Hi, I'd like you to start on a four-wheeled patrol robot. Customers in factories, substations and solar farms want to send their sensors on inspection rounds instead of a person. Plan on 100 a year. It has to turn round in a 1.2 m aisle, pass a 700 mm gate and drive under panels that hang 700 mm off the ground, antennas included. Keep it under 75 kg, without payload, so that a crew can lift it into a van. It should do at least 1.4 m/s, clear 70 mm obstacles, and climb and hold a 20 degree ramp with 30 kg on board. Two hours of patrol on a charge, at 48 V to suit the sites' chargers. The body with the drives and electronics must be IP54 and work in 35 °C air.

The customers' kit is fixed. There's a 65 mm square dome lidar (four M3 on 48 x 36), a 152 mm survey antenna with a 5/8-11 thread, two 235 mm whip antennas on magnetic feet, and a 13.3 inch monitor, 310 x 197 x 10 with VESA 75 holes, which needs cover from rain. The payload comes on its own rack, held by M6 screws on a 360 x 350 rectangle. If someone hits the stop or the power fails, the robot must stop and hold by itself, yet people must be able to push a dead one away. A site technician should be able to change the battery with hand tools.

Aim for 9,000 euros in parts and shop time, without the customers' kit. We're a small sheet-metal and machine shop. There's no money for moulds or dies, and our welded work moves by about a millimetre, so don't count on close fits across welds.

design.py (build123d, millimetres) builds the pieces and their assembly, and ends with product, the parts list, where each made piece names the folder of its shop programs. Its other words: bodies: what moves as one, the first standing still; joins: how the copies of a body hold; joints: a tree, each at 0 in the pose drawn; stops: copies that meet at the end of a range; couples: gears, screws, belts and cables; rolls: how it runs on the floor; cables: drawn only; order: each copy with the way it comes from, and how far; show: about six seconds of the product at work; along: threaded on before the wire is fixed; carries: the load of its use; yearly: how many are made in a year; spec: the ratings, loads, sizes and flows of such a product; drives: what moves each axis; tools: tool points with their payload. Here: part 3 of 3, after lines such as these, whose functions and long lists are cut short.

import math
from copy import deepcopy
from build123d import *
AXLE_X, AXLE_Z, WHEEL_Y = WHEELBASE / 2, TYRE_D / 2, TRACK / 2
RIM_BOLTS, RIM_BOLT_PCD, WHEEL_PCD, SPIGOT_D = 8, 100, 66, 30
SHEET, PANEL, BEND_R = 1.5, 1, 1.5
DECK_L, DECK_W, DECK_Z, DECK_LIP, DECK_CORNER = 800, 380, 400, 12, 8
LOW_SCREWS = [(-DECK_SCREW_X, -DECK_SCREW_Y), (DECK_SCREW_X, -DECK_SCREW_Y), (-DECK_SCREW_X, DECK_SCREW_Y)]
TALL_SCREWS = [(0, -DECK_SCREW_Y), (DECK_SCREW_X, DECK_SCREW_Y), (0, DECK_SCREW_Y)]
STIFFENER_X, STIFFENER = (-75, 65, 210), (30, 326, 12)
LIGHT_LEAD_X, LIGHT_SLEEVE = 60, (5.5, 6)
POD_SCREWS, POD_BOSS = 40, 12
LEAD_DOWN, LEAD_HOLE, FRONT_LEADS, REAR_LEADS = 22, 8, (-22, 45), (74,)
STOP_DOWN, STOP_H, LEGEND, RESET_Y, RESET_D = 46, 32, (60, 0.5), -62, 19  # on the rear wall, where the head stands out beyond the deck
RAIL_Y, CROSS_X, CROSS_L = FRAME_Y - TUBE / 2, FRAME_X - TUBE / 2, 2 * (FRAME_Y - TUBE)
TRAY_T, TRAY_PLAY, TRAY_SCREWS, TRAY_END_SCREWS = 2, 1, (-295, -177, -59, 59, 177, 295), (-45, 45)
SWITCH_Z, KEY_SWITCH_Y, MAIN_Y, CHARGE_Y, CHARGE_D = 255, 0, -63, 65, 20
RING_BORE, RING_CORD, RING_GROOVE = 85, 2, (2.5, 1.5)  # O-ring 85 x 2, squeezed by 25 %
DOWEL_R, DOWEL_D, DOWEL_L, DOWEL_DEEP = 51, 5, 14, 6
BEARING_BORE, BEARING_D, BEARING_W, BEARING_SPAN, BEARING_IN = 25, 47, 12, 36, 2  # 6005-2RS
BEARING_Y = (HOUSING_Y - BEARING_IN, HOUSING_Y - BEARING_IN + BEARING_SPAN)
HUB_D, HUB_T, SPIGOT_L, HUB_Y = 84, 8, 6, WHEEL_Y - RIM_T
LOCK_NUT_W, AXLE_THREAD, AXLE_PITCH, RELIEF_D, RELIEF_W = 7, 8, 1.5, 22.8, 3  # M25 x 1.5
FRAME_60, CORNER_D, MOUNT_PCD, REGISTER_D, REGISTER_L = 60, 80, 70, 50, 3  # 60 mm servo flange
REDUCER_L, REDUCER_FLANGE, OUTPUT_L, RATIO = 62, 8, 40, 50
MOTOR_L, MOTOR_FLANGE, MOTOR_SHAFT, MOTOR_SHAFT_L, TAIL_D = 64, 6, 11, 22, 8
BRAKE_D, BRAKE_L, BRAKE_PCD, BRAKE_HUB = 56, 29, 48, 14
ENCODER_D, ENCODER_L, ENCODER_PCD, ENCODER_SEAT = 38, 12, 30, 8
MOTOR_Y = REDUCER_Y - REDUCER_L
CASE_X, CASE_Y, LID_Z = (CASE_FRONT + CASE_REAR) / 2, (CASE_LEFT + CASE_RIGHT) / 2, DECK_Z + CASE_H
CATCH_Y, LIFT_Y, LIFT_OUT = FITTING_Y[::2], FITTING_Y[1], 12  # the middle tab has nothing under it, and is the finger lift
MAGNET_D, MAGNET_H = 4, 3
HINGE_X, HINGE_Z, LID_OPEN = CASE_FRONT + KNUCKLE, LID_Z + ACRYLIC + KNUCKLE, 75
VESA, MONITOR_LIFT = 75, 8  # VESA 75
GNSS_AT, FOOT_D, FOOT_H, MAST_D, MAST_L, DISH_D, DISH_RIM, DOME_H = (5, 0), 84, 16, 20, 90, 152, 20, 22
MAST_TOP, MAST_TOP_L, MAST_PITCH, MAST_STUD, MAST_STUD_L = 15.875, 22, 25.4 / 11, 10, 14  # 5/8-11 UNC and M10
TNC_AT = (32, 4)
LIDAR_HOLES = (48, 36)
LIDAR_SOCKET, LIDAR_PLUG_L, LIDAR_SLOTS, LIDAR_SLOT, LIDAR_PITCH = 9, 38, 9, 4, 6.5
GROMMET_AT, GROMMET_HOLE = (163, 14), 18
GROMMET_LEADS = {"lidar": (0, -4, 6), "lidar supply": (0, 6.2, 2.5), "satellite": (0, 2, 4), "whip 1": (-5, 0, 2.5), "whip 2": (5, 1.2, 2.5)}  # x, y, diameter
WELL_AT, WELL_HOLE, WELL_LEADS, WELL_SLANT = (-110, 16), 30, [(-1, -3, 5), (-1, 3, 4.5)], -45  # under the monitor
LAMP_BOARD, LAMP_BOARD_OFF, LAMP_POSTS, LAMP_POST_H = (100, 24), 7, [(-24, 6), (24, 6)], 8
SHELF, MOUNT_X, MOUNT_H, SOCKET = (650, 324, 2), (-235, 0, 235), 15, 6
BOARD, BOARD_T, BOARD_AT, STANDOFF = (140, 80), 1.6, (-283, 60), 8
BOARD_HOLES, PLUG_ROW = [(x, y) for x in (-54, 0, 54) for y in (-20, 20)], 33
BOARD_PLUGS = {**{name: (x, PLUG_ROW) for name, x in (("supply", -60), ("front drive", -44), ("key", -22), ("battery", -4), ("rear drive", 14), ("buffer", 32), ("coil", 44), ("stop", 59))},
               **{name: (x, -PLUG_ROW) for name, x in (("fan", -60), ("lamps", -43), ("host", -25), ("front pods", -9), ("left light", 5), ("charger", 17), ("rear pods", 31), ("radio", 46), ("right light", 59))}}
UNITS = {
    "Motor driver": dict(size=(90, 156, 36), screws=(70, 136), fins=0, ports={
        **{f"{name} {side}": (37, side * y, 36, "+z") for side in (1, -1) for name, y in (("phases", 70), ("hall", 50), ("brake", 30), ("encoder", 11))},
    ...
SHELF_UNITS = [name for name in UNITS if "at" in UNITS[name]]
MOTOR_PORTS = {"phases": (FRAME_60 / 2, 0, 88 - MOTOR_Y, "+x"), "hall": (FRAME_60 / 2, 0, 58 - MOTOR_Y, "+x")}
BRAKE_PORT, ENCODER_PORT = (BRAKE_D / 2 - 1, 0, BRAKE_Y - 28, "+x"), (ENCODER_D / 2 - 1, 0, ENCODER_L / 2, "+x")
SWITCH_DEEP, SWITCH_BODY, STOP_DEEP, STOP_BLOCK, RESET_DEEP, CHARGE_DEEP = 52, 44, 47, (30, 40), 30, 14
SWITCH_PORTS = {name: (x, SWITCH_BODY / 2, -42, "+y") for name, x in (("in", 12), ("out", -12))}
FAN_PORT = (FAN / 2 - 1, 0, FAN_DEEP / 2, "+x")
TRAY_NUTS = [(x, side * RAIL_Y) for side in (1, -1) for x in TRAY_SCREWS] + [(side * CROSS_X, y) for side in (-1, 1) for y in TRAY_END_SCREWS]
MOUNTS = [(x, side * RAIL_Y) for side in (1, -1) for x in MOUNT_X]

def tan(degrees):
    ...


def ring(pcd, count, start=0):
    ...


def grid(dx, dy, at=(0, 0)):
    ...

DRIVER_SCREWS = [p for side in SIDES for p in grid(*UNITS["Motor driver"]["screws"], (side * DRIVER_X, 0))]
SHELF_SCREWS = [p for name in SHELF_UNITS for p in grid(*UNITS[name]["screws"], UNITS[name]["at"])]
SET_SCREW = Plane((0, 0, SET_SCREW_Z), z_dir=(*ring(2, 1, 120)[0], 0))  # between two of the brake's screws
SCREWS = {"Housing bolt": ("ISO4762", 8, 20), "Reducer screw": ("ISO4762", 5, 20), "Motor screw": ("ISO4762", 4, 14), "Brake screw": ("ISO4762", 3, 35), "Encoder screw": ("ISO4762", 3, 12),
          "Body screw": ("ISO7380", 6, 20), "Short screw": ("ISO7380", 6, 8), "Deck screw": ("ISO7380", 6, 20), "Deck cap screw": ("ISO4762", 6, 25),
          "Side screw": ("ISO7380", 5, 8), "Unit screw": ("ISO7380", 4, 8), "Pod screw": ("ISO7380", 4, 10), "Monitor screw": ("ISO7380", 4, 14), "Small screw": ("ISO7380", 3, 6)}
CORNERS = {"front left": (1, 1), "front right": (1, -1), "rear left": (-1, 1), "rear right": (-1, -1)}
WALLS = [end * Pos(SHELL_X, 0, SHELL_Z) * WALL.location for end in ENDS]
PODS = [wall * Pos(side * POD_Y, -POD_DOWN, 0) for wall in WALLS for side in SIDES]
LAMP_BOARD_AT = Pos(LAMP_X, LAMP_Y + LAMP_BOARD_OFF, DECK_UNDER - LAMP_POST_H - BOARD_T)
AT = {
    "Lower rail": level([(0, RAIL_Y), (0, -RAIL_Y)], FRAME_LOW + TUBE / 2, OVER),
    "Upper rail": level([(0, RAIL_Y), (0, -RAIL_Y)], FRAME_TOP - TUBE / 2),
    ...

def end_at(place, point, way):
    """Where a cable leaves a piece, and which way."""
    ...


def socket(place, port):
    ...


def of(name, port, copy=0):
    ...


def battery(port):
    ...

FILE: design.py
def board(name):
    return end_at(AT["Controller board"][0], (*BOARD_PLUGS[name], BOARD_T), (0, 0, 1))


def pod(copy, x):
    return end_at(PODS[copy], (x, 0, -8), (0, 0, -1))


def cable(d, colour, start, end, moves, sweep=5):
    """A cable from start to end. Each move changes the coordinates that it names; a bare letter takes the end's.
    Corners are rounded with up to sweep diameters of radius."""
    corners = [start[0]]
    for move in filter(None, moves.split(";")):
        point = list(corners[-1])
        for word in move.split():
            k = "xyz".index(word[0])
            point[k] = float(word[1:]) if word[1:] else list(end[0])[k]
        corners.append(Vector(point))
    corners.append(end[0])
    legs = [b - a for a, b in zip(corners, corners[1:])]
    slopes = [0, *(tan(a.get_angle(b) / 2) for a, b in zip(legs, legs[1:])), 0]
    room = [leg.length / max(p + q, 1e-6) for leg, p, q in zip(legs, slopes, slopes[1:])]
    through = [start]
    for k in range(1, len(legs)):
        back = min(sweep * d, room[k - 1], room[k]) * slopes[k]
        for way, side in ((legs[k - 1].normalized(), -1), (legs[k].normalized(), 1)):
            point = corners[k] + way * back * side
            if (point - through[-1][0]).length > 1 and (point - end[0]).length > 1:
                through.append((point, way))
    through.append((end[0], -end[1]))
    return {"d": d, "finish": colour, "through": [["chassis", [round(v, 2) for v in point], [round(v, 4) for v in way]] for point, way in through]}


def down_grommet(lead, z):
    """The move that takes a cable over its place in the deck grommet."""
    return f"x{GROMMET_AT[0] + GROMMET_LEADS[lead][0]} y{GROMMET_AT[1] + GROMMET_LEADS[lead][1]} z{z}"


BLACK, RED, GREY, ORANGE, BLUE = "black rubber", "#d8301e plastic", "grey plastic", "orange plastic", "blue plastic"
HEAVY = 6.5  # 8 AWG silicone wire
LEAD_Z = round(AT["Lead grommet"][0].position.Z, 1)
motor_cables = []
for k, (sx, sy) in enumerate(CORNERS.values()):
    driver, side = (1, -sy) if sx > 0 else (0, sy)
    for name, d, colour, start in (("phases", 6, ORANGE, socket(AT["Motor"][k], MOTOR_PORTS["phases"])), ("hall", 4, GREY, socket(AT["Motor"][k], MOTOR_PORTS["hall"])),
                                   ("brake", 3, RED, socket(AT["Brake"][k], BRAKE_PORT)), ("encoder", 4, GREY, socket(AT["Encoder"][k], ENCODER_PORT))):
        motor_cables.append(cable(d, colour, start, of("Motor driver", f"{name} {side}", driver), f"x{sx * 208}; z240; x y"))  # the arch lets the tray down by 100

supply_cables = [
    cable(HEAVY, RED, battery("plus"), of("Fuse holder", "in"), "z; y"),
    cable(HEAVY, RED, of("Fuse holder", "out"), socket(AT["Main switch"][0], SWITCH_PORTS["in"]), "x-172; z306; x"),
    cable(HEAVY, RED, socket(AT["Main switch"][0], SWITCH_PORTS["out"]), of("Contactor", "in"), "z306; x-172; z"),
    cable(HEAVY, RED, of("Contactor", "out"), of("Motor driver", "power -1"), "x-172; z285; x-245; y-105; z215; x; z"),
    cable(HEAVY, BLACK, battery("minus"), of("Motor driver", "power 1"), "z302; x-240; y105; z215; x; z"),
    *(cable(HEAVY, colour, of("Motor driver", f"through {side}"), of("Motor driver", f"through {-side}", 1),
            f"y{side * 105}; z240; x-130 y{side * RAIL_Y}; z135; x130; z240; x y{side * 105}; z") for colour, side in ((RED, -1), (BLACK, 1))),
    cable(HEAVY, RED, of("Contactor", "tap"), of("Tap fuse", "in"), "x-169; y z"),
    cable(3, RED, of("Tap fuse", "out"), of("Converter 24 V", 1), "x-180; z366; y; z"),
    cable(3, BLACK, battery("tap"), of("Converter 24 V", 2), "z374; y; x-192; z"),
    cable(4, BLACK, of("Converter 24 V", "link"), of("Converter 12 V", "link"), "x-38; z372; x18; z"),
    cable(5, BLACK, end_at(AT["Charge socket"][0], (0, 0, -CHARGE_DEEP), (0, 0, -1)), of("Charge guard", "socket"), "x-222; y; x-175; z"),
    cable(5, BLACK, of("Charge guard", "battery"), battery("charge"), "x"),
    cable(4, RED, of("Converter 24 V", 3), board("supply"), "x-205; z370; x; y"),
    cable(4, RED, of("Converter 12 V", 2), of("Computer", "power"), "x192; z372; y14; x; z"),
    cable(3, RED, of("Converter 12 V", 3), of("Router", "power"), "x"),
    cable(3, RED, board("buffer"), of("Brake buffer", "board"), "z376; x-280; y; x-150; z"),
]
control_cables = [
    cable(4, BLACK, end_at(AT["Stop button"][0], (STOP_BLOCK[0] / 2, 0, 10 - STOP_DEEP), (1, 0, 0)), of("Safety relay", "stop"), "y; z381; x"),
    cable(3, BLACK, end_at(AT["Reset button"][0], (0, 0, -RESET_DEEP), (0, 0, -1)), of("Safety relay", "reset"), "x-333 z360.6; y; z380; x"),
    cable(5, BLACK, board("stop"), of("Safety relay", "board"), "z379; x y"),
    cable(2.5, BLACK, of("Contactor", "mirror"), of("Safety relay", "mirror"), "z389; x y"),
    cable(2.5, BLACK, board("coil"), of("Contactor", "coil"), "z389; x; y"),
    cable(5, BLACK, board("key"), end_at(AT["Key switch"][0], (0, 0, -STOP_DEEP), (0, 0, -1)), "z377; x-166; z287; x-253; y; z"),
    cable(3, GREY, battery("data"), board("battery"), "z385; x-205; y; x"),
    cable(3, GREY, board("charger"), of("Charge guard", "pilot"), "z372; x-280; y; x"),
    cable(5, GREY, board("rear drive"), of("Motor driver", "control"), "z377; x-166; z280; x-225; y; z248; x"),
    cable(5, GREY, board("front drive"), of("Motor driver", "control", 1), "z377; x-166; z270; x-110 y124; x225; y; z238; x"),
    cable(2.5, BLACK, board("radio"), of("Radio receiver", "servo"), "z370; x-290; y; x-228; z"),
    cable(3, BLACK, of("Radio receiver", "aerial"), end_at(AT["Stub aerial"][0], (0, 0, -10), (0, 0, -1)), "x-345; y; z379; x-365"),
    cable(2.5, BLACK, board("fan"), socket(AT["Fan"][0], FAN_PORT), "z356; y166; x172; y98; z282; x; z"),
    cable(3, GREY, board("host"), of("Computer", "host"), "z368; y166; x; y14; z"),
    cable(3, BLACK, board("rear pods"), pod(3, -3), "z372; x-345; y; x-365 z369.7"),
    cable(3, BLACK, pod(3, 3), pod(2, -3), "x-362 z370.3; z389; y; z370.3"),
    cable(3, BLACK, board("front pods"), pod(0, 3), "z374; y166; x335; y; x365 z369.7"),
    cable(3, BLACK, pod(1, 3), pod(0, -3), f"x355 z371.5; y{FRONT_LEADS[0]} z{LEAD_Z + 3}; x406 z{LEAD_Z - 1}; x426 y-4; y20; x406 y{FRONT_LEADS[1]}; x355 z{LEAD_Z + 3}; y z371.5", 9),
    cable(3, BLACK, board("right light"), end_at(AT["Light strip"][1], (LIGHT_LEAD_X, -LIGHT_SLEEVE[1], 0), (0, -1, 0)), "z; x-297; y-150; x"),
    cable(3, BLACK, board("left light"), end_at(AT["Light strip"][0], (LIGHT_LEAD_X, -LIGHT_SLEEVE[1], 0), (0, -1, 0)), "z; y150; x"),
    cable(4, GREY, board("lamps"), end_at(LAMP_BOARD_AT, (0, LAMP_BOARD[1] / 2, BOARD_T + 2), (0, 1, 0)), "z362; y166; x250; y100 z380; y-90; x280; y70; x; y-90; y-120 z"),
    cable(5, BLUE, of("Computer", "lan"), of("Router", "lan"), "x346; y"),
    cable(3, BLACK, of("RTK receiver", "usb"), of("Computer", "rtk"), "x"),
]
WELL_X = WELL_AT[0] + 3
deck_cables = [  # all but the last two have a loop over the battery, so that the deck can be stood beside the rover
    cable(5, RED, end_at(AT["Power plug"][0], (-25, -15, 0), (-1, 0, 0)), of("Computer", "usb"),
          f"x-245; x-270 y-128 z408.5; x-274 y-45 z406; x-266 y-7 z405; x-200 y13; x{WELL_X}; z374; x-76; y-85; z315; x20; y70; x60; y; z", 8),
    cable(4.5, BLACK, end_at(AT["Video plug"][0], (0, -27, 0), (0, -1, 0)), of("Computer", "video"),
          f"y-182; x-215 z403; x-286 y-112; y-22; x-262 y0 z405; x-200 y19; x{WELL_X}; z374; x-74; y90; z303; x-20; y-70; x72; y; z", 12),
    cable(6, BLACK, end_at(AT["Lidar plug"][0], (0, -1.5, LIDAR_PLUG_L), (0, 0, 1)), of("Router", "lidar"), f"x222; {down_grommet('lidar', 418)}; z300; x85; y; z", 3),
    cable(2.5, BLACK, end_at(AT["Lidar plug"][0], (0, 3.5, LIDAR_PLUG_L), (0, 0, 1)), of("Converter 12 V", 1), f"x232; x200 y14; {down_grommet('lidar supply', 412)}; z376; y40; x-20; y104; x160; y; z"),
    cable(4, BLACK, end_at(AT["Antenna base"][0], (*TNC_AT, -15), (0, 0, -1)), of("RTK receiver", "aerial"),
          f"z455; x125 y32 z428; x160 y56 z425; x205 y60 z422; x238 y32 z413; x243 y-5 z405; x203 y-2 z404.8; x185 y13 z415; {down_grommet('satellite', 415)}; z; y41; x135; y-50; x-10; y-80; x", 10),
    cable(2.5, BLACK, end_at(AT["Whip antenna"][0], (14, 5, 3), (14, 5, 0)), of("Router", "whip 1"), f"x130 y0; x146 y9 z411; {down_grommet('whip 1', 411)}; z330; x20; y; z"),
    cable(2.5, BLACK, end_at(AT["Whip antenna"][1], (15, 0, 3), (1, 0, 0)), of("Router", "whip 2"),
          f"x130; x190 y36 z401.5; x272 y110; x268 y38; x264 y-4; x205; x184 y7 z412; {down_grommet('whip 2', 412)}; z322; y32; x0; y; z", 8),
    cable(4, BLACK, end_at(AT["Lidar plug"][0], (-2, -6, LIDAR_PLUG_L - 6), (0, -0.6, -0.8)), end_at(AT["Network branch"][0], (0, 7, 7), (0, 1, 0)), "x266 y-19 z408"),
    cable(5, BLACK, end_at(AT["Lidar plug"][0], (-1, -6.5, LIDAR_PLUG_L - 16), (0, -0.7, -0.7)), end_at(AT["Function branch"][0], (0, 7, 7), (0, 1, 0)), "x273 y-23 z410"),
]


# ======== The product

def copies(name, first=1, count=None):
    return [f"{name}-{k}" for k in range(first, first + (count or len(AT[name]) - first + 1))]


def share(name, k, count=1):
    """The copies that belong to wheel k."""
    return copies(name, k * count + 1, count)


def put(what, way=(0, 0, 1), travel=40):
    return {"put": [what] if isinstance(what, str) else what, "from": list(way), "travel": travel}


def joined(how, these, those):
    these, those = ([v] if isinstance(v, str) else v for v in (these, those))
    count = max(len(these), len(those))
    return [[these[k * len(these) // count], those[k * len(those) // count], how] for k in range(count)]


def made(name, material, finish, **more):
    return {name: {"folder": name.lower().replace(" ", "_"), "material": material, "finish": finish, **more}}


def bought(what, material, finish, grams, threads=(), **more):
    return {"bought": what, "material": material, "finish": finish, "grams": grams, **({"threads": list(threads)} if threads else {}), **more}


def tapped(d, spots, start, end, pitch=None, male=False):
    return [{"male": male, "d": d, "pitch": pitch or {3: 0.5, 4: 0.7, 6: 1, 8: 1.25, 10: 1.5}[d], "from": [x, y, start], "to": [x, y, end]} for x, y in spots]


def box_unit(name, what, finish, grams, material="aluminium"):
    return {name: bought(what, material, finish, grams, tapped(4, grid(*UNITS[name]["screws"]), 0, 8))}


MIDDLE, BELOW = [(0, 0)], (0, 0, -1)
FRAME_PAINT, BODY_PAINT, INSERTS = "#17181c paint", "#8f919c paint", "PA6 with brass inserts"
REDUCER = "planetary reducer 60 mm, two stages, 50:1, 44 N m rated, 70 N m peak, keyed 11 mm input bore, keyed 14 mm shaft"
MOTOR = "brushless motor 60 mm, 48 V 380 W, 4500 rpm, 0.8 N m rated, 1.6 N m peak, Hall sensors, keyed at both ends"
BRAKE = "spring-applied brake 0.7 N m, for stopping and holding, 24 V 9 W, bore 8, 56 x 29, tapped for an encoder"
ENCODER = "incremental encoder 38 mm, 500 lines, two channels, 5 V, bore 8 with set screw"
TYRE = "pneumatic tyre 4.10-6 with X tread and inner tube, 330 x 105, 1.4 bar"
LIDAR_UNIT = "dome lidar 360 x 59 degrees, 65 x 65, 12 V 6.5 W, Ethernet"
LIDAR_LEAD = "M12 lidar lead with network and function branches"
DISH = "survey GNSS antenna 152 mm, 5/8-11, TNC"
MONITOR_UNIT = "portable monitor 13.3 inch, USB-C 5 V 6 W, mini HDMI, VESA 75"
HINGE = "clear acrylic hinge 36 mm"
STOP = "emergency stop button 22 mm, 40 mm head, twist release, 2 NC, 24 V 6 A, IP65"
KEY_SWITCH = "key switch 22 mm, key held when on, 2 NO and 2 NC, 24 V 6 A, IP65"
RESET = "flush push button 19 mm, 1 NO, 24 V 2 A, IP65"
FAN_UNIT = "axial fan 80 x 80 x 25, 24 V 2.4 W, 64 m3/h"
INLET, OUTLET = "louvred air inlet for an 80 mm fan, with filter mat, IP54", "air outlet grille 150 x 26, with filter mat, IP54"
MAIN = "battery main switch 60 V 100 A, 22 mm panel mount, IP65"
CHARGE = "charge socket M20, three female contacts, 60 V 10 A, IP65"

pieces = {
    **{k: v for name in ("Lower rail", "Upper rail", "Cross rail", "Lower cross rail", "Battery bearer", "Frame post", "Drive box", "Drive plate", "Side guard") for k, v in made(name, "mild steel S235", FRAME_PAINT).items()},
    **{k: v for name in ("Side panel", "Front panel", "Rear panel", "Battery cradle") for k, v in made(name, "steel DC01", FRAME_PAINT).items()},
    **{k: v for name in ("Rim half", "Inner rim half") for k, v in made(name, "structural steel S355", FRAME_PAINT).items()},
    **{k: v for name in ("Skirt", "Front wall", "Rear wall", "Deck", "Deck stiffener") for k, v in made(name, "steel DC01", BODY_PAINT).items()},
    **{k: v for name in ("Case long wall", "Case short wall", "Case lid") for k, v in made(name, "acrylic", "clear").items()},
    **{k: v for name in ("Tray gasket", "Deck gasket", "Battery pad") for k, v in made(name, "foam", "black foam").items()},  # closed-cell EPDM
    **made("Deck corner", "mild steel S235", BODY_PAINT),
    **made("Deck rest", "mild steel S235", BODY_PAINT),
    **made("Belly tray", "aluminium 5052-H32", FRAME_PAINT),
    **made("Electronics plate", "aluminium 5052-H32", "aluminium"),
    **made("Battery strap", "mild steel S235", "zinc steel"),
    **made("Bearing housing", "aluminium 6061-T6", "black anodised aluminium"),
    **made("Axle", "steel C45", "zinc steel", threads=tapped(8, ring(WHEEL_PCD, 4), 0, -HUB_T)),
    **made("Bearing spacer", "free-cutting steel 11SMnPb30", "blackened steel"),
    **made("Outer spacer", "aluminium 6061-T6", "aluminium"),
    **made("Antenna post", "stainless steel 303", "stainless steel"),
    **made("Controller board", "FR4", "green"),
    **made("Indicator board", "FR4", "green"),
    "Tyre": bought(TYRE, "rubber", "#232326 rubber", 1550),
    "Inner tube": bought(TYRE, "butyl rubber", "black rubber", 220, flexible=True),
    "Bearing inner ring": {"bought": "BEARING 6005"},
    "Bearing outer ring": {"bought": "BEARING 6005"},
    "Housing ring": {"bought": f"ORING {RING_BORE}x{RING_CORD}"},
    "Circlip": bought("bore circlip DIN 472 47 x 1.75, groove 49.5 x 1.85", "spring steel", "blackened spring steel", 6.5, flexible=True),
    "Shaft seal": bought("rotary shaft seal 30 x 52 x 7, type AS, nbr", "rubber", "black rubber", 20),
    "Lock nut": bought("self-locking slotted shaft nut M25 x 1.5, KM5 size", "steel", "zinc steel", 28, tapped(BEARING_BORE, MIDDLE, 0, LOCK_NUT_W, AXLE_PITCH)),
    "Axle key": bought("round-ended key 5 x 5 x 32", "steel C45", "bright steel", 6),
    "Motor key": bought("round-ended key 4 x 4 x 14", "steel C45", "bright steel", 1.6),
    "Brake key": bought("round-ended key 2 x 2 x 8", "steel C45", "bright steel", 0.2),
    "Axle plug": bought("rubber hole plug 20 mm, flat", "rubber", "black rubber", 1.5),
    "Reducer case": bought(REDUCER, "steel", "aluminium", 620, tapped(4, ring(MOUNT_PCD, 4, 45), -REDUCER_L, REDUCER_FLANGE + 2 - REDUCER_L)),
    "Reducer output": bought(REDUCER, "steel", "bright steel", 230),
    "Reducer input": bought(REDUCER, "steel", "bright steel", 60),
    "Motor stator": bought(MOTOR, "steel", "black paint", 640, tapped(3, ring(BRAKE_PCD, 3, 60), -MOTOR_L, 8 - MOTOR_L)),
    "Motor rotor": bought(MOTOR, "steel", "bright steel", 220),
    "Brake body": bought(BRAKE, "mild steel S235", "zinc steel", 305, tapped(3, ring(ENCODER_PCD, 2, 90), BRAKE_L, BRAKE_L - 6)),
    "Brake disc": bought(BRAKE, "steel hub, aluminium disc with linings", "black linings", 25),
    "Encoder case": bought(ENCODER, "PC", "black plastic", 14),
    "Encoder disc": bought(ENCODER, "aluminium", "aluminium", 3, [{"male": False, "d": 3, "pitch": 0.5, "from": list(SET_SCREW.offset(7).origin), "to": list(SET_SCREW.offset(TAIL_D / 2).origin)}]),
    "Set screw": {"bought": "ISO4026 M3x3"},
    "Wheel bolt": bought("hex flange bolt M8 x 12, class 8.8, zinc plated, DIN 6921", "steel, class 8.8", "zinc steel", 14, tapped(8, MIDDLE, -2.5, -12, male=True)),
    "Rim bolt": bought("hex flange bolt M6 x 12, class 8.8, zinc plated, DIN 6921", "steel, class 8.8", "zinc steel", 7.5, tapped(6, MIDDLE, -2, -12, male=True)),
    "Rim nut": bought("serrated flange nut M6, class 8, zinc plated, DIN 6923", "steel, class 8", "zinc steel", 3.8, tapped(6, MIDDLE, 0, 6)),
    "Dowel": {"bought": f"ISO2338 {DOWEL_D}x{DOWEL_L}"},
    "Tray nut": bought("closed-end spacer rivet nut M6, head 4 high, knurled, sheet 0.5-3, steel", "zinc steel", "zinc steel", 9, tapped(6, MIDDLE, -7.5, -19)),
    "Side shim": bought("slotted shim 16 x 22 for M5, picked from 0.5 to 3", "PA6", "black plastic", 0.5),
    "Rivet nut": bought("closed-end rivet nut M6, flat head, knurled, sheet 0.5-3, steel", "zinc steel", "zinc steel", 7, tapped(6, MIDDLE, -7.5, -19)),
    "Clinch nut M5": {"bought": "CLINCH M5"},
    "Clinch nut M6": {"bought": "CLINCH M6"},
    "Standoff": {"bought": "STANDOFF M3x8"},
    "Weld bush": bought("tapped weld stud ISO 13918 IT M3, 6 x 8", "mild steel S235", "steel", 1.3, tapped(3, MIDDLE, -LAMP_POST_H, -2)),
    "Deck washer": bought("spacer washer 13 x 7 x 2, bare steel", "mild steel S235", BODY_PAINT, 1.5),
    **{name: bought("polyurethane seam sealant, from the cartridge", "rubber", "grey rubber", grams) for name, grams in (("Left corner sealant", 4), ("Right corner sealant", 4), ("Seam sealant", 62), ("Box sealant", 9))},
    "Monitor spacer": bought("spacer sleeve M4 x 8", "PA6", "black plastic", 0.3),
    "Cap spacer": bought("spacer 14 x 6.4 x 4", "aluminium", "black anodised aluminium", 1.3),
    "Rubber mount": bought("rubber buffer mount 20 x 15 M6, stud and tapped hole", "rubber", "black rubber", 16, tapped(6, MIDDLE, MOUNT_H, MOUNT_H - 7) + tapped(6, MIDDLE, 0, -15, male=True)),
    **{name: {"bought": f"{standard} M{d}x{length}", **({"finish": "blackened steel"} if name.startswith(("Deck", "Side")) else {})} for name, (standard, d, length) in SCREWS.items()},
    "Battery": bought("lithium iron phosphate battery 48 V 20 Ah, 60 A, with protection board, thermistor and CAN charge gauge", "ABS", "#24508c plastic", 9000),
    **box_unit("Motor driver", "dual brushless motor driver 48 V, 2 x 15 A, CAN, with brake outputs and safe torque off", "black anodised aluminium", 480),
    **box_unit("Fuse holder", "fuse holder with 60 A 58 V MIDI fuse", "black plastic", 45, INSERTS),
    **box_unit("Tap fuse", "fuse holder with 10 A 58 V blade fuse", "black plastic", 20, INSERTS),
    **box_unit("Contactor", "DC contactor 48 V 100 A, coil 24 V 4 W, with mirror contact, precharge relay and resistor", "grey plastic", 190, INSERTS),
    **box_unit("Safety relay", "safety relay 24 V 2 W, two channels with cross-fault check, monitored reset, feedback loop, 2 NO 6 A", "yellow plastic", 170, INSERTS),
    **box_unit("Charge guard", "charge inlet guard 60 V: 10 A fuse, ideal diode and pilot terminal", "black plastic", 45, INSERTS),
    **box_unit("Brake buffer", "buffer pack 24 V 0.6 Ah, 3 A, with charger, protection board and thermistor", "black plastic", 190, INSERTS),
    "Fan frame": bought(FAN_UNIT, "PBT-GF30", "black plastic", 43.5),
    "Fan rotor": bought(FAN_UNIT, "PBT-GF30", "dark grey plastic", 30),
    "Fan hood": bought(INLET, "ASA", "black plastic", 28),
    "Fan filter": bought(INLET, "open-cell foam", "grey foam", 1),
    "Fan screw": bought("self-tapping fan screw 5 x 10", "steel", "zinc steel", 2, tapped(5, MIDDLE, 0, -10, -1.8, True)),
    "Vent grille": bought(OUTLET, "ASA", "black plastic", 12),
    "Vent filter": bought(OUTLET, "open-cell foam", "grey foam", 0.6),
    "Drain valve": bought("slit drain valve for a 10 mm hole", "rubber", "black rubber", 0.6, flexible=True),
    "Edge trim": bought("self-adhesive edge trim for 2 mm sheet", "rubber", "black rubber", 3.5),
    **box_unit("Converter 24 V", "DC-DC converter 48 V to 24 V 5 A, fused input", "aluminium", 250),
    **box_unit("Converter 12 V", "DC-DC converter 48 V to 12 V 10 A, fused input", "aluminium", 250),
    **box_unit("Radio receiver", "radio control receiver 2.4 GHz, 5 V 0.3 W", "black plastic", 15, INSERTS),
    **box_unit("Computer", "fanless navigation computer 12 V 25 W", "dark grey anodised aluminium", 600),
    **box_unit("RTK receiver", "RTK GNSS receiver, USB 5 V 1 W", "#2b62b0 paint", 90),
    **box_unit("Router", "4G router 12 V 4 W, two Ethernet ports", "black paint", 180),
    "Stop button body": bought(STOP, "PA6", "yellow plastic", 14, tapped(22, MIDDLE, -13, -SHEET, 1.5, True)),
    "Stop button head": bought(STOP, "PA6", "red plastic", 14),
    "Stop button contacts": bought(STOP, "PA6", "grey plastic", 28),
    "Stop legend": bought("plain legend disc 60 mm for a stop button", "PVC", "yellow plastic", 1.7),
    "Reset button": bought(RESET, "stainless steel 304", "stainless steel", 16, tapped(RESET_D, MIDDLE, -14, 0, 1, True)),
    "Reset nut": bought(RESET, "brass, nickel plated", "nickel", 3, tapped(RESET_D, MIDDLE, 0, 3, 1)),
    "Key switch body": bought(KEY_SWITCH, "zinc alloy, nickel plated", "nickel", 45, tapped(22, MIDDLE, -13, -SHEET, 1.5, True)),
    "Key switch contacts": bought(KEY_SWITCH, "PA6", "grey plastic", 34),
    "Panel nut": bought("panel nut M22 x 1.5", "PA6", "black plastic", 3, tapped(22, MIDDLE, 0, 6, 1.5)),
    "Main switch body": bought(MAIN, "PA6", "black plastic", 130, tapped(22, MIDDLE, 0, 12, 1.5, True)),
    "Main switch knob": bought(MAIN, "PA6", "red plastic", 12),
    "Charge socket": bought(CHARGE, "zinc alloy, nickel plated", "nickel", 20, tapped(CHARGE_D, MIDDLE, 0, 12, 1, True)),
    "Charge socket nut": bought(CHARGE, "brass, nickel plated", "nickel", 3, tapped(CHARGE_D, MIDDLE, 0, 2, 1)),
    "Charge cap": bought("rubber cap for an M20 socket", "rubber", "black rubber", 3),
    "Light strip": bought("blue LED strip in silicone 13 x 4, 24 V 4 W, self-adhesive", "silicone", "#12a8ff plastic", 30),
    "Ranging pod": bought("ultrasonic ranging pod 5 V 0.2 W, RS-485, IP67, with back seal", "ABS", "#1c1d22 plastic", 55, tapped(4, grid(POD_SCREWS, 0), 0, 10)),
    "Stub aerial": bought("stub aerial 2.4 GHz, push-in", "TPE", "black rubber", 4),
    "Indicator lens": bought("flanged LED lens 10 mm, opal", "PC", "white plastic", 0.4),
    "Lead grommet": bought("membrane grommet for an 8 mm hole, pierced for one lead", "rubber", "black rubber", 0.4, flexible=True),
    "Deck grommet": bought("split cable-entry grommet for an 18 mm hole, pierced for five leads", "rubber", "black rubber", 2, flexible=True),
    "Monitor grommet": bought("split cable-entry grommet for a 30 mm hole, pierced for two leads", "rubber", "black rubber", 5, flexible=True),
    "Monitor case": bought(MONITOR_UNIT, "aluminium", "#2c2f3a paint", 430, tapped(4, grid(VESA, VESA), 0, 6)),
    "Monitor screen": bought(MONITOR_UNIT, "glass", "#191b24 plastic", 120),
    "Power plug": bought("right-angle USB-C plug, metal shell", "zinc", "chrome", 8),
    "Video plug": bought("mini HDMI plug", "PVC", "black plastic", 5),
    "Hinge wall leaf": bought(HINGE, "acrylic", "clear", 2.5),
    "Hinge lid leaf": bought(HINGE, "acrylic", "clear", 2.5),
    "Lid catch": bought("clear showcase catch 36 mm", "acrylic", "clear", 3),
    "Catch magnet": {"bought": f"MAGNET {MAGNET_D}x{MAGNET_H}"},
    "Antenna foot": bought("antenna foot 84 mm with 600 N pot magnet, M10", "ferrite magnet in a steel pot", "#101116 paint", 330, tapped(MAST_STUD, MIDDLE, FOOT_H, FOOT_H - MAST_STUD_L - 1)),
    "Antenna base": bought(DISH, "aluminium", "#22242c paint", 260, tapped(MAST_TOP, MIDDLE, 0, MAST_TOP_L + 1, MAST_PITCH)),
    "Antenna radome": bought(DISH, "ASA", "white plastic", 110),
    "Whip antenna": bought("4G whip antenna 235 mm with magnet foot, SMA", "steel wire, ferrite magnet", "black paint", 35),
    "Lidar body": bought(LIDAR_UNIT, "aluminium", "aluminium", 225, tapped(3, grid(*LIDAR_HOLES), 0, 6)),
    "Lidar dome": bought(LIDAR_UNIT, "PC", "#0c1018 plastic", 40),
    "Lidar plug": bought(LIDAR_LEAD, "PVC", "black plastic", 16),
    "Network branch": bought("RJ45 socket on the lidar lead", "PVC", "#30323c plastic", 7),
    "Function branch": bought("function socket on the lidar lead", "PVC", "#30323c plastic", 8),
}

DRIVER_N, SHELF_N, TRAY_N, RAIL_N, MOUNT_N, CATCH_N = len(DRIVER_SCREWS), len(SHELF_SCREWS), len(TRAY_NUTS), 2 * len(TRAY_SCREWS), len(MOUNTS), len(CATCH_Y)
END_PANELS, END_WALLS = ["Front panel-1", "Rear panel-1"], ["Front wall-1", "Rear wall-1"]
joins = [
    # MIG welds of the frame. Panels and cradle are stitch-welded; the sealer in the panels' seams isn't drawn
    *(j for rail in copies("Lower rail") for j in joined("weld", rail, copies("Lower cross rail") + copies("Battery bearer"))),
    *(j for rail in copies("Upper rail") for j in joined("weld", rail, copies("Cross rail"))),
    *joined("weld", copies("Drive box"), 2 * copies("Lower rail")), *joined("weld", copies("Drive box"), copies("Drive plate")),
    *joined("weld", copies("Drive box"), copies("Frame post")), *joined("weld", copies("Frame post"), 2 * copies("Upper rail")),
    *joined("weld", "Battery cradle-1", copies("Battery bearer")),
    *joined("weld", copies("Side panel"), copies("Lower rail")), *joined("weld", copies("Side panel"), copies("Upper rail")),
    *joined("weld", 2 * END_PANELS[::-1], copies("Cross rail") + copies("Lower cross rail")), *joined("weld", copies("Side guard"), copies("Lower rail")),
    *joined("weld", copies("Frame post"), 2 * copies("Side panel")), *(j for name in ("Drive box", "Frame post") for j in joined("weld", copies(name), END_PANELS)),
    *(j for on in (copies("Drive box"), 2 * copies("Side panel")) for j in joined("glue", copies("Box sealant"), on)),
    # TIG welds of shell and deck; bushes and washers are resistance-welded
    *(j for skirt in copies("Skirt") for j in joined("weld", skirt, END_WALLS)),
    *joined("weld", "Deck-1", copies("Deck corner") + copies("Deck stiffener")), *joined("weld", copies("Weld bush") + copies("Deck washer") + copies("Deck rest"), "Deck-1"),
    *joined("crimp", copies("Tray nut", 1, RAIL_N), copies("Lower rail")), *joined("crimp", copies("Tray nut", RAIL_N + 1), copies("Lower cross rail")),
    *joined("crimp", copies("Rivet nut", 1, 4), copies("Battery bearer")), *joined("crimp", copies("Rivet nut", 5, MOUNT_N), copies("Upper rail")),
    *joined("crimp", copies("Rivet nut", MOUNT_N + 5), ["Skirt-1" if y > 0 else "Skirt-2" for x, y in LOW_SCREWS + TALL_SCREWS]),
    *joined("press", copies("Drain valve"), "Belly tray-1"), *joined("glue", copies("Vent grille", 1, 2), copies("Side panel")), *joined("glue", copies("Edge trim"), "Electronics plate-1"),
    *joined("press", copies("Clinch nut M5"), copies("Side panel")), *joined("press", copies("Clinch nut M6"), END_PANELS),
    *joined("press", copies("Standoff"), "Electronics plate-1"), ["Stub aerial-1", "Rear wall-1", "snap"], ["Charge cap-1", "Charge socket-1", "press"],
    *joined("press", ["Deck grommet-1", "Monitor grommet-1"], "Deck-1"), *joined("press", copies("Lead grommet"), "Front wall-1"),
    ["Main switch knob-1", "Main switch body-1", "press"],  # it clips on its spindle and turns 90 degrees, as the stop button's head travels 4; both are drawn fixed
    *joined("glue", copies("Light strip"), copies("Skirt")), *joined("glue", "Deck gasket-1", copies("Skirt") + END_WALLS), *joined("glue", "Tray gasket-1", copies("Lower rail") + copies("Lower cross rail")),
    *joined("glue", "Seam sealant-1", copies("Skirt") + END_WALLS + copies("Side panel")),
    *(j for name, skirts in (("Left", copies("Skirt")), ("Right", copies("Skirt")[::-1])) for on in (skirts, END_WALLS) for j in joined("glue", copies(f"{name} corner sealant"), on)),
    *joined("glue", copies("Battery pad", 1, 2), "Battery cradle-1"), *joined("glue", copies("Battery pad", 3, 2), copies("Battery strap")),
    # The case is solvent-cemented; it and the lenses are bedded on the deck in silicone
    *joined("glue", copies("Indicator lens"), "Deck-1"),
    *(j for wall in copies("Case long wall") for j in joined("glue", wall, copies("Case short wall") + ["Deck-1"])),
    *joined("glue", copies("Hinge wall leaf", 1, 3), "Case long wall-2"), *joined("glue", copies("Hinge lid leaf", 1, 3), "Case lid-1"),
    *joined("glue", copies("Lid catch"), "Case long wall-1"), *joined("glue", copies("Catch magnet"), copies("Lid catch") + CATCH_N * ["Case lid-1"]),
    *joined("magnet", ["Antenna foot-1", *copies("Whip antenna")], "Deck-1"), *joined("rests", ["Network branch-1", "Function branch-1"], "Deck-1"),
    *joined("press", ["Power plug-1", "Video plug-1"], "Monitor case-1"),  # held by the sockets' springs
    *joined("press", copies("Dowel"), copies("Drive plate")), *joined("press", copies("Shaft seal"), copies("Bearing housing")),
    *joined("press", copies("Bearing inner ring", 1, 8), copies("Axle")), *joined("press", copies("Axle plug"), copies("Axle")),
    *joined("press", copies("Bearing outer ring", 1, 8), copies("Bearing housing")),  # a push fit in H7, located by shoulder, spacer and circlip
    *joined("press", 2 * copies("Tyre"), copies("Rim half") + copies("Inner rim half")),  # the tube's air presses the beads on
    # Every screw in tapped metal takes thread locker, which also seals those through deck, tray and drive plates; it isn't drawn
]

bodies = {"chassis": [], "lid": ["Case lid-1", *copies("Hinge lid leaf", 1, 3), *copies("Catch magnet", CATCH_N + 1)]}
joints = [{"name": "lid", "type": "hinge", "on": "chassis", "moves": "lid", "at": [HINGE_X, CASE_Y, HINGE_Z], "axis": [0, 1, 0], "range": [0, LID_OPEN], "holds_by": "hand"}]
couples, drives, drive_steps, wheel_steps = [], [], [], []
for k, (corner, (sx, sy)) in enumerate(CORNERS.items()):
    n, wheel, rotor, out, inward = k + 1, f"{corner} wheel", f"{corner} rotor", (0, sy, 0), (0, -sy, 0)
    inner, outer, rims = share("Bearing inner ring", k, 2), share("Bearing outer ring", k, 2), [f"Inner rim half-{n}", f"Rim half-{n}"]
    bodies[wheel] = [f"{name}-{n}" for name in ("Axle", "Axle plug", "Axle key", "Lock nut", "Bearing spacer", "Reducer output", "Tyre", "Inner tube")] + inner + rims + [
        copy for name, count in (("Wheel bolt", 4), ("Rim bolt", RIM_BOLTS), ("Rim nut", RIM_BOLTS)) for copy in share(name, k, count)]
    bodies[rotor] = [f"{name}-{n}" for name in ("Motor rotor", "Motor key", "Reducer input", "Brake key", "Brake disc", "Encoder disc", "Set screw")]
    joints += [{"name": name, "type": "hinge", "on": "chassis", "moves": name, "at": [sx * AXLE_X, sy * y, AXLE_Z], "axis": [0, 1, 0]} for name, y in ((wheel, BEARING_Y[1]), (rotor, MOTOR_Y))]
    couples.append({"follows": rotor, "drive": wheel, "ratio": RATIO, "between": [f"Reducer input-{n}", f"Reducer output-{n}"], "unit": True})
    drives.append({"joint": wheel, "by": [f"Motor stator-{n}", f"Motor rotor-{n}"], "rated": 36, "peak": 55, "speed": 540, "brake": True})  # 0.8 N m, and 1.2 at the driver's limit, through gears of 92 %
    drive_steps += [
        {"group": f"{corner} drive", "steps": [
            put(f"Bearing housing-{n}"), put(f"Housing ring-{n}", inward, 25), put([outer[0], inner[0]], out, 70), put([f"Bearing spacer-{n}", f"Outer spacer-{n}"], out, 60), put([outer[1], inner[1]], out, 30),
            put(f"Circlip-{n}", out, 20), put(f"Shaft seal-{n}", out, 15), put(f"Axle-{n}", out, 80), put(f"Lock nut-{n}", inward, 20), put(f"Axle plug-{n}", out, 15),
            {"group": f"{corner} reducer", "steps": [put([f"Reducer {part}-{n}" for part in ("case", "output", "input")]), put(f"Axle key-{n}", (-sx, 0, 0), 15)]},
            put(f"@{corner} reducer", inward, 50), put(share("Reducer screw", k, 4), inward, 25),
            {"group": f"{corner} motor", "steps": [put([f"Motor stator-{n}", f"Motor rotor-{n}"]), put(f"Motor key-{n}", (-sx, 0, 0), 15)]},
            put(f"@{corner} motor", inward, 30), put(share("Motor screw", k, 4), inward, 75), put(f"Brake key-{n}", (-sx, 0, 0), 10),
            put([f"Brake body-{n}", f"Brake disc-{n}"], inward, 45), put(share("Brake screw", k, 3), inward, 40),
            put([f"Encoder case-{n}", f"Encoder disc-{n}"], inward, 15), put(share("Encoder screw", k, 2), inward, 20), put(f"Set screw-{n}", Plane(AT["Set screw"][k]).z_dir, 20)]},
        put(f"Dowel-{n}", out, 15), put(f"@{corner} drive", out, 200), put(share("Housing bolt", k, 4), out, 25)]
    wheel_steps += [
        {"group": f"{corner} tyre", "steps": [put([f"Tyre-{n}", f"Inner tube-{n}"]), put(rims[0], inward, 60), put(rims[1], out, 60), put(share("Rim bolt", k, RIM_BOLTS), inward, 60), put(share("Rim nut", k, RIM_BOLTS), out, 60)]},
        put(f"@{corner} tyre", out, 80), put(share("Wheel bolt", k, 4), out, 60)]

LEFT, RIGHT, AHEAD, ASTERN = (0, 1, 0), (0, -1, 0), (1, 0, 0), (-1, 0, 0)
POD_WAYS = [tuple((wall * Pos(0, 0, 1)).position - wall.position) for wall in WALLS]
INTO_REAR = [-v for v in POD_WAYS[1]]
order = [
    put(copies("Lower rail")), put(copies("Lower cross rail") + copies("Battery bearer")), put("Battery cradle-1"), put(copies("Drive box")),
    put(copies("Frame post")), put(copies("Upper rail")), put(copies("Cross rail")),
    *(step for k, way in enumerate((LEFT, RIGHT)) for step in (
        {"group": f"side {k + 1}", "steps": [put(f"Side panel-{k + 1}"), put(share("Clinch nut M5", k, 2), [-v for v in way], 10)]}, put(f"@side {k + 1}", way, 70), put(f"Side guard-{k + 1}", way))),
    put(["Drive plate-1", "Drive plate-3"], LEFT), put(["Drive plate-2", "Drive plate-4"], RIGHT),
    *(step for k, way in enumerate((AHEAD, ASTERN)) for step in (
        {"group": f"end {k + 1}", "steps": [put(END_PANELS[k]), put(share("Clinch nut M6", k, 2), BELOW, 10)]}, put(f"@end {k + 1}", way))),
    {"put": copies("Box sealant"), "in_place": "poured"},
    put(copies("Tray nut"), BELOW, 25), put(copies("Rivet nut", 1, MOUNT_N + 4), travel=25), *(put([f"Vent grille-{k}", f"Vent filter-{k}"], travel=20) for k in (1, 2)),
    {"put": ["Fan frame-1", "Fan rotor-1"], "path": [[-50, 0, 0], [-50, 0, 130]]}, put(["Fan hood-1", "Fan filter-1"], AHEAD, 25), put(copies("Fan screw"), AHEAD, 25),
    put("Key switch body-1", ASTERN), put("Panel nut-3", AHEAD, 25), put("Key switch contacts-1", AHEAD, 20),
    {"put": ["Main switch body-1"], "path": [[50, 0, 0], [50, 0, 120]]}, put("Panel nut-2", ASTERN, 20), put("Main switch knob-1", ASTERN, 20), {"put": ["Charge socket-1"], "path": [[50, 0, 0], [50, 0, 120]]}, put("Charge socket nut-1", ASTERN, 20), put("Charge cap-1", ASTERN, 20),
    put("Tray gasket-1", BELOW),
    {"group": "tray", "steps": [put("Belly tray-1"), put(copies("Drain valve"), BELOW, 10), put(copies("Motor driver")), put(copies("Unit screw", 1, DRIVER_N), BELOW, 15)]},
    put("@tray", BELOW, 60), put(copies("Body screw", 1, TRAY_N), BELOW, 25),
    *drive_steps,
    {"group": "shell", "steps": [
        put(copies("Skirt")), put("Front wall-1", AHEAD), put("Rear wall-1", ASTERN), put(copies("Rivet nut", MOUNT_N + 5), travel=25),
        *(step for k, way in enumerate(POD_WAYS) for step in (put(copies("Ranging pod", 2 * k + 1, 2), way, 20), put(copies("Pod screw", 4 * k + 1, 4), [-v for v in way], 15))),
        put("Stop legend-1", POD_WAYS[1], 10), put(["Stop button body-1", "Stop button head-1"], POD_WAYS[1]), put("Panel nut-1", INTO_REAR, 25), put("Stop button contacts-1", INTO_REAR, 20),
        put("Reset button-1", POD_WAYS[1]), put("Reset nut-1", INTO_REAR, 35),
        put(copies("Lead grommet"), POD_WAYS[0], 15), put("Stub aerial-1", POD_WAYS[1], 20), put("Light strip-1", LEFT), put("Light strip-2", RIGHT), put("Deck gasket-1"),
        {"put": copies("Left corner sealant") + copies("Right corner sealant"), "in_place": "poured"}]},
    put("@shell", travel=200), put(copies("Side shim"), BELOW, 25), put(copies("Short screw", MOUNT_N + 1), travel=100), put(copies("Side screw", 1, 2), LEFT, 15), put(copies("Side screw", 3, 2), RIGHT, 15),
    {"put": ["Seam sealant-1"], "in_place": "poured"}, put(copies("Rubber mount"), travel=20),
    {"group": "electronics", "steps": [put("Electronics plate-1"), put(copies("Standoff"), BELOW, 15), put("Edge trim-1", ASTERN, 15), put("Edge trim-2", AHEAD, 15),
                                       put([f"{name}-1" for name in SHELF_UNITS]), put(copies("Unit screw", DRIVER_N + 1, SHELF_N), BELOW, 15),
                                       put("Controller board-1"), put(copies("Small screw", 1, len(BOARD_HOLES)), travel=15)]},
    put("@electronics", travel=80), put(copies("Short screw", 1, MOUNT_N), travel=15),
    put(copies("Battery pad", 1, 2), travel=290), put("Battery-1", travel=290),
    *(step for k in (1, 2) for step in ({"group": f"strap {k}", "steps": [put(f"Battery strap-{k}"), put(f"Battery pad-{k + 2}", BELOW, 170)]}, put(f"@strap {k}", travel=290))),
    put(copies("Body screw", TRAY_N + 1), travel=290),
    {"group": "deck", "steps": [
        put("Deck-1"), put(copies("Deck corner")), put(copies("Deck stiffener") + copies("Weld bush") + copies("Deck washer") + copies("Deck rest"), BELOW), put(copies("Indicator lens") + ["Deck grommet-1", "Monitor grommet-1"], travel=15),
        put("Indicator board-1", BELOW), put(copies("Small screw", len(BOARD_HOLES) + 5), BELOW, 15),
        put(["Lidar body-1", "Lidar dome-1"]), put(copies("Small screw", len(BOARD_HOLES) + 1, 4), BELOW, 15), put("Lidar plug-1", ASTERN, 20),
        put(copies("Monitor spacer")), put(["Monitor case-1", "Monitor screen-1"]), put(copies("Monitor screw"), BELOW, 20), put(["Power plug-1", "Video plug-1"], RIGHT, 15),
        put(copies("Case long wall")), put(copies("Case short wall")), put(copies("Lid catch"), ASTERN, 15), put(copies("Catch magnet", 1, CATCH_N), travel=10),
        put("Case lid-1"), put(copies("Catch magnet", CATCH_N + 1), travel=10), put(copies("Hinge wall leaf", 1, 3) + copies("Hinge lid leaf", 1, 3), (1, 0, 1), 10)]},
    put("@deck", travel=60), put(copies("Cap spacer")), put(copies("Deck screw") + copies("Deck cap screw"), travel=30),
    put("Antenna foot-1"), put("Antenna post-1"), put(["Antenna base-1", "Antenna radome-1"]), put(copies("Whip antenna") + ["Network branch-1", "Function branch-1"]),
    *wheel_steps,
]

product = {
    "name": "Four-wheel inspection rover",
    "yearly": 100,
    "pieces": pieces,
    "bodies": bodies,
    "joins": joins,
    "joints": joints,
    "stops": [{"joint": "lid", "at": 0, "between": ["Case lid-1", "Case long wall-1"]}, {"joint": "lid", "at": LID_OPEN, "between": ["Case lid-1", "Antenna base-1"]}],  # the lid has no stay: it opens until it meets the antenna
    "couples": couples,
    "drives": drives,
    "rolls": {"along": [1, 0, 0], "wheels": [[f"{corner} wheel", f"Tyre-{k + 1}"] for k, corner in enumerate(CORNERS)]},
    # The deck is bare: a payload comes on a rack of its own, which stands on the four front deck screws (M6 on 360 x 350)
    "tools": [{"on": "Deck-1", "at": [STIFFENER_X[2], 0, DECK_Z], "payload_kg": 30}],
    "carries": [{"on": ["Deck-1"], "newtons": 300}],

    # 48 V, 60 A: battery plus, fuse, main switch, contactor, rear driver, front driver; battery minus straight to the drivers (8 AWG; the drivers are set to draw 52 A in all).
    # 48 V, 6 A: tap ahead of the contactor, 10 A fuse, both converters, the battery's second minus.
    # 48 V, 10 A: charge socket, charge guard (fuse, and a diode that keeps the socket dead), the battery's charge port.
    #   The charger's plug bridges the third contact to minus, and on the controller board that holds the contactor off.
    # 24 V, 5 A: converter to the controller board, which feeds both light strips, the fan, the brake buffer and the safety relay.
    #   The stop button's two contacts are the relay's two channels. One of its outputs feeds contactor coil and brakes, the other the drivers' safe-torque-off inputs;
    #   it closes again only on the reset button, and only if the contactor's mirror contact shows it open. The computer stays on.
    # 24 V, 1.5 A for 20 minutes: the key switch puts the brake buffer straight across the four brakes and breaks the contactor's coil,
    #   so the rover can be pushed with the stop pressed, the main switch off or the battery flat.
    # 12 V, 10 A: converter to computer, router and lidar. The computer's USB feeds the monitor and the RTK receiver.
    # 5 V, 1 A, made on the controller board: radio receiver, four pods (RS-485, chained in pairs) and the indicator board, which shows the charge that the battery reports by CAN.
    # Four cables run from each drive to its axle's driver: phases (3 x 1.5 mm2, 14 A peak), Hall sensors, encoder and brake.
    #   A six-core cable brings CAN, the enable line and the switched 24 V of the brakes from the controller board to each driver.
    #   The drivers are set to brake no harder than the spring brakes do.
    # Ethernet: lidar to router, router to computer. Coax: satellite antenna to RTK receiver, whips to router, stub aerial to radio receiver.
    # Cables are tied to rails and plate every 100 mm; the ties aren't drawn
    "cables": supply_cables + motor_cables + control_cables + deck_cables,
    "order": order,
    "show": [
        {"light": True, "seconds": 0.5},
        {"move": {"roll": 700}, "seconds": 2},
        {"move": {"lid": 70}, "seconds": 1},
        {"move": {"lid": 0}, "seconds": 1},
        {"move": {"roll": 0}, "seconds": 2},
    ],
    # IP54 is that of the body with battery, drives and electronics; the monitor's case only sheds rain and drains.
    "spec": {"grams": 60000, "size": [860, 627, 635], "volts": 48, "watts": 1600, "ip": 54, "run_hours": 2},
}
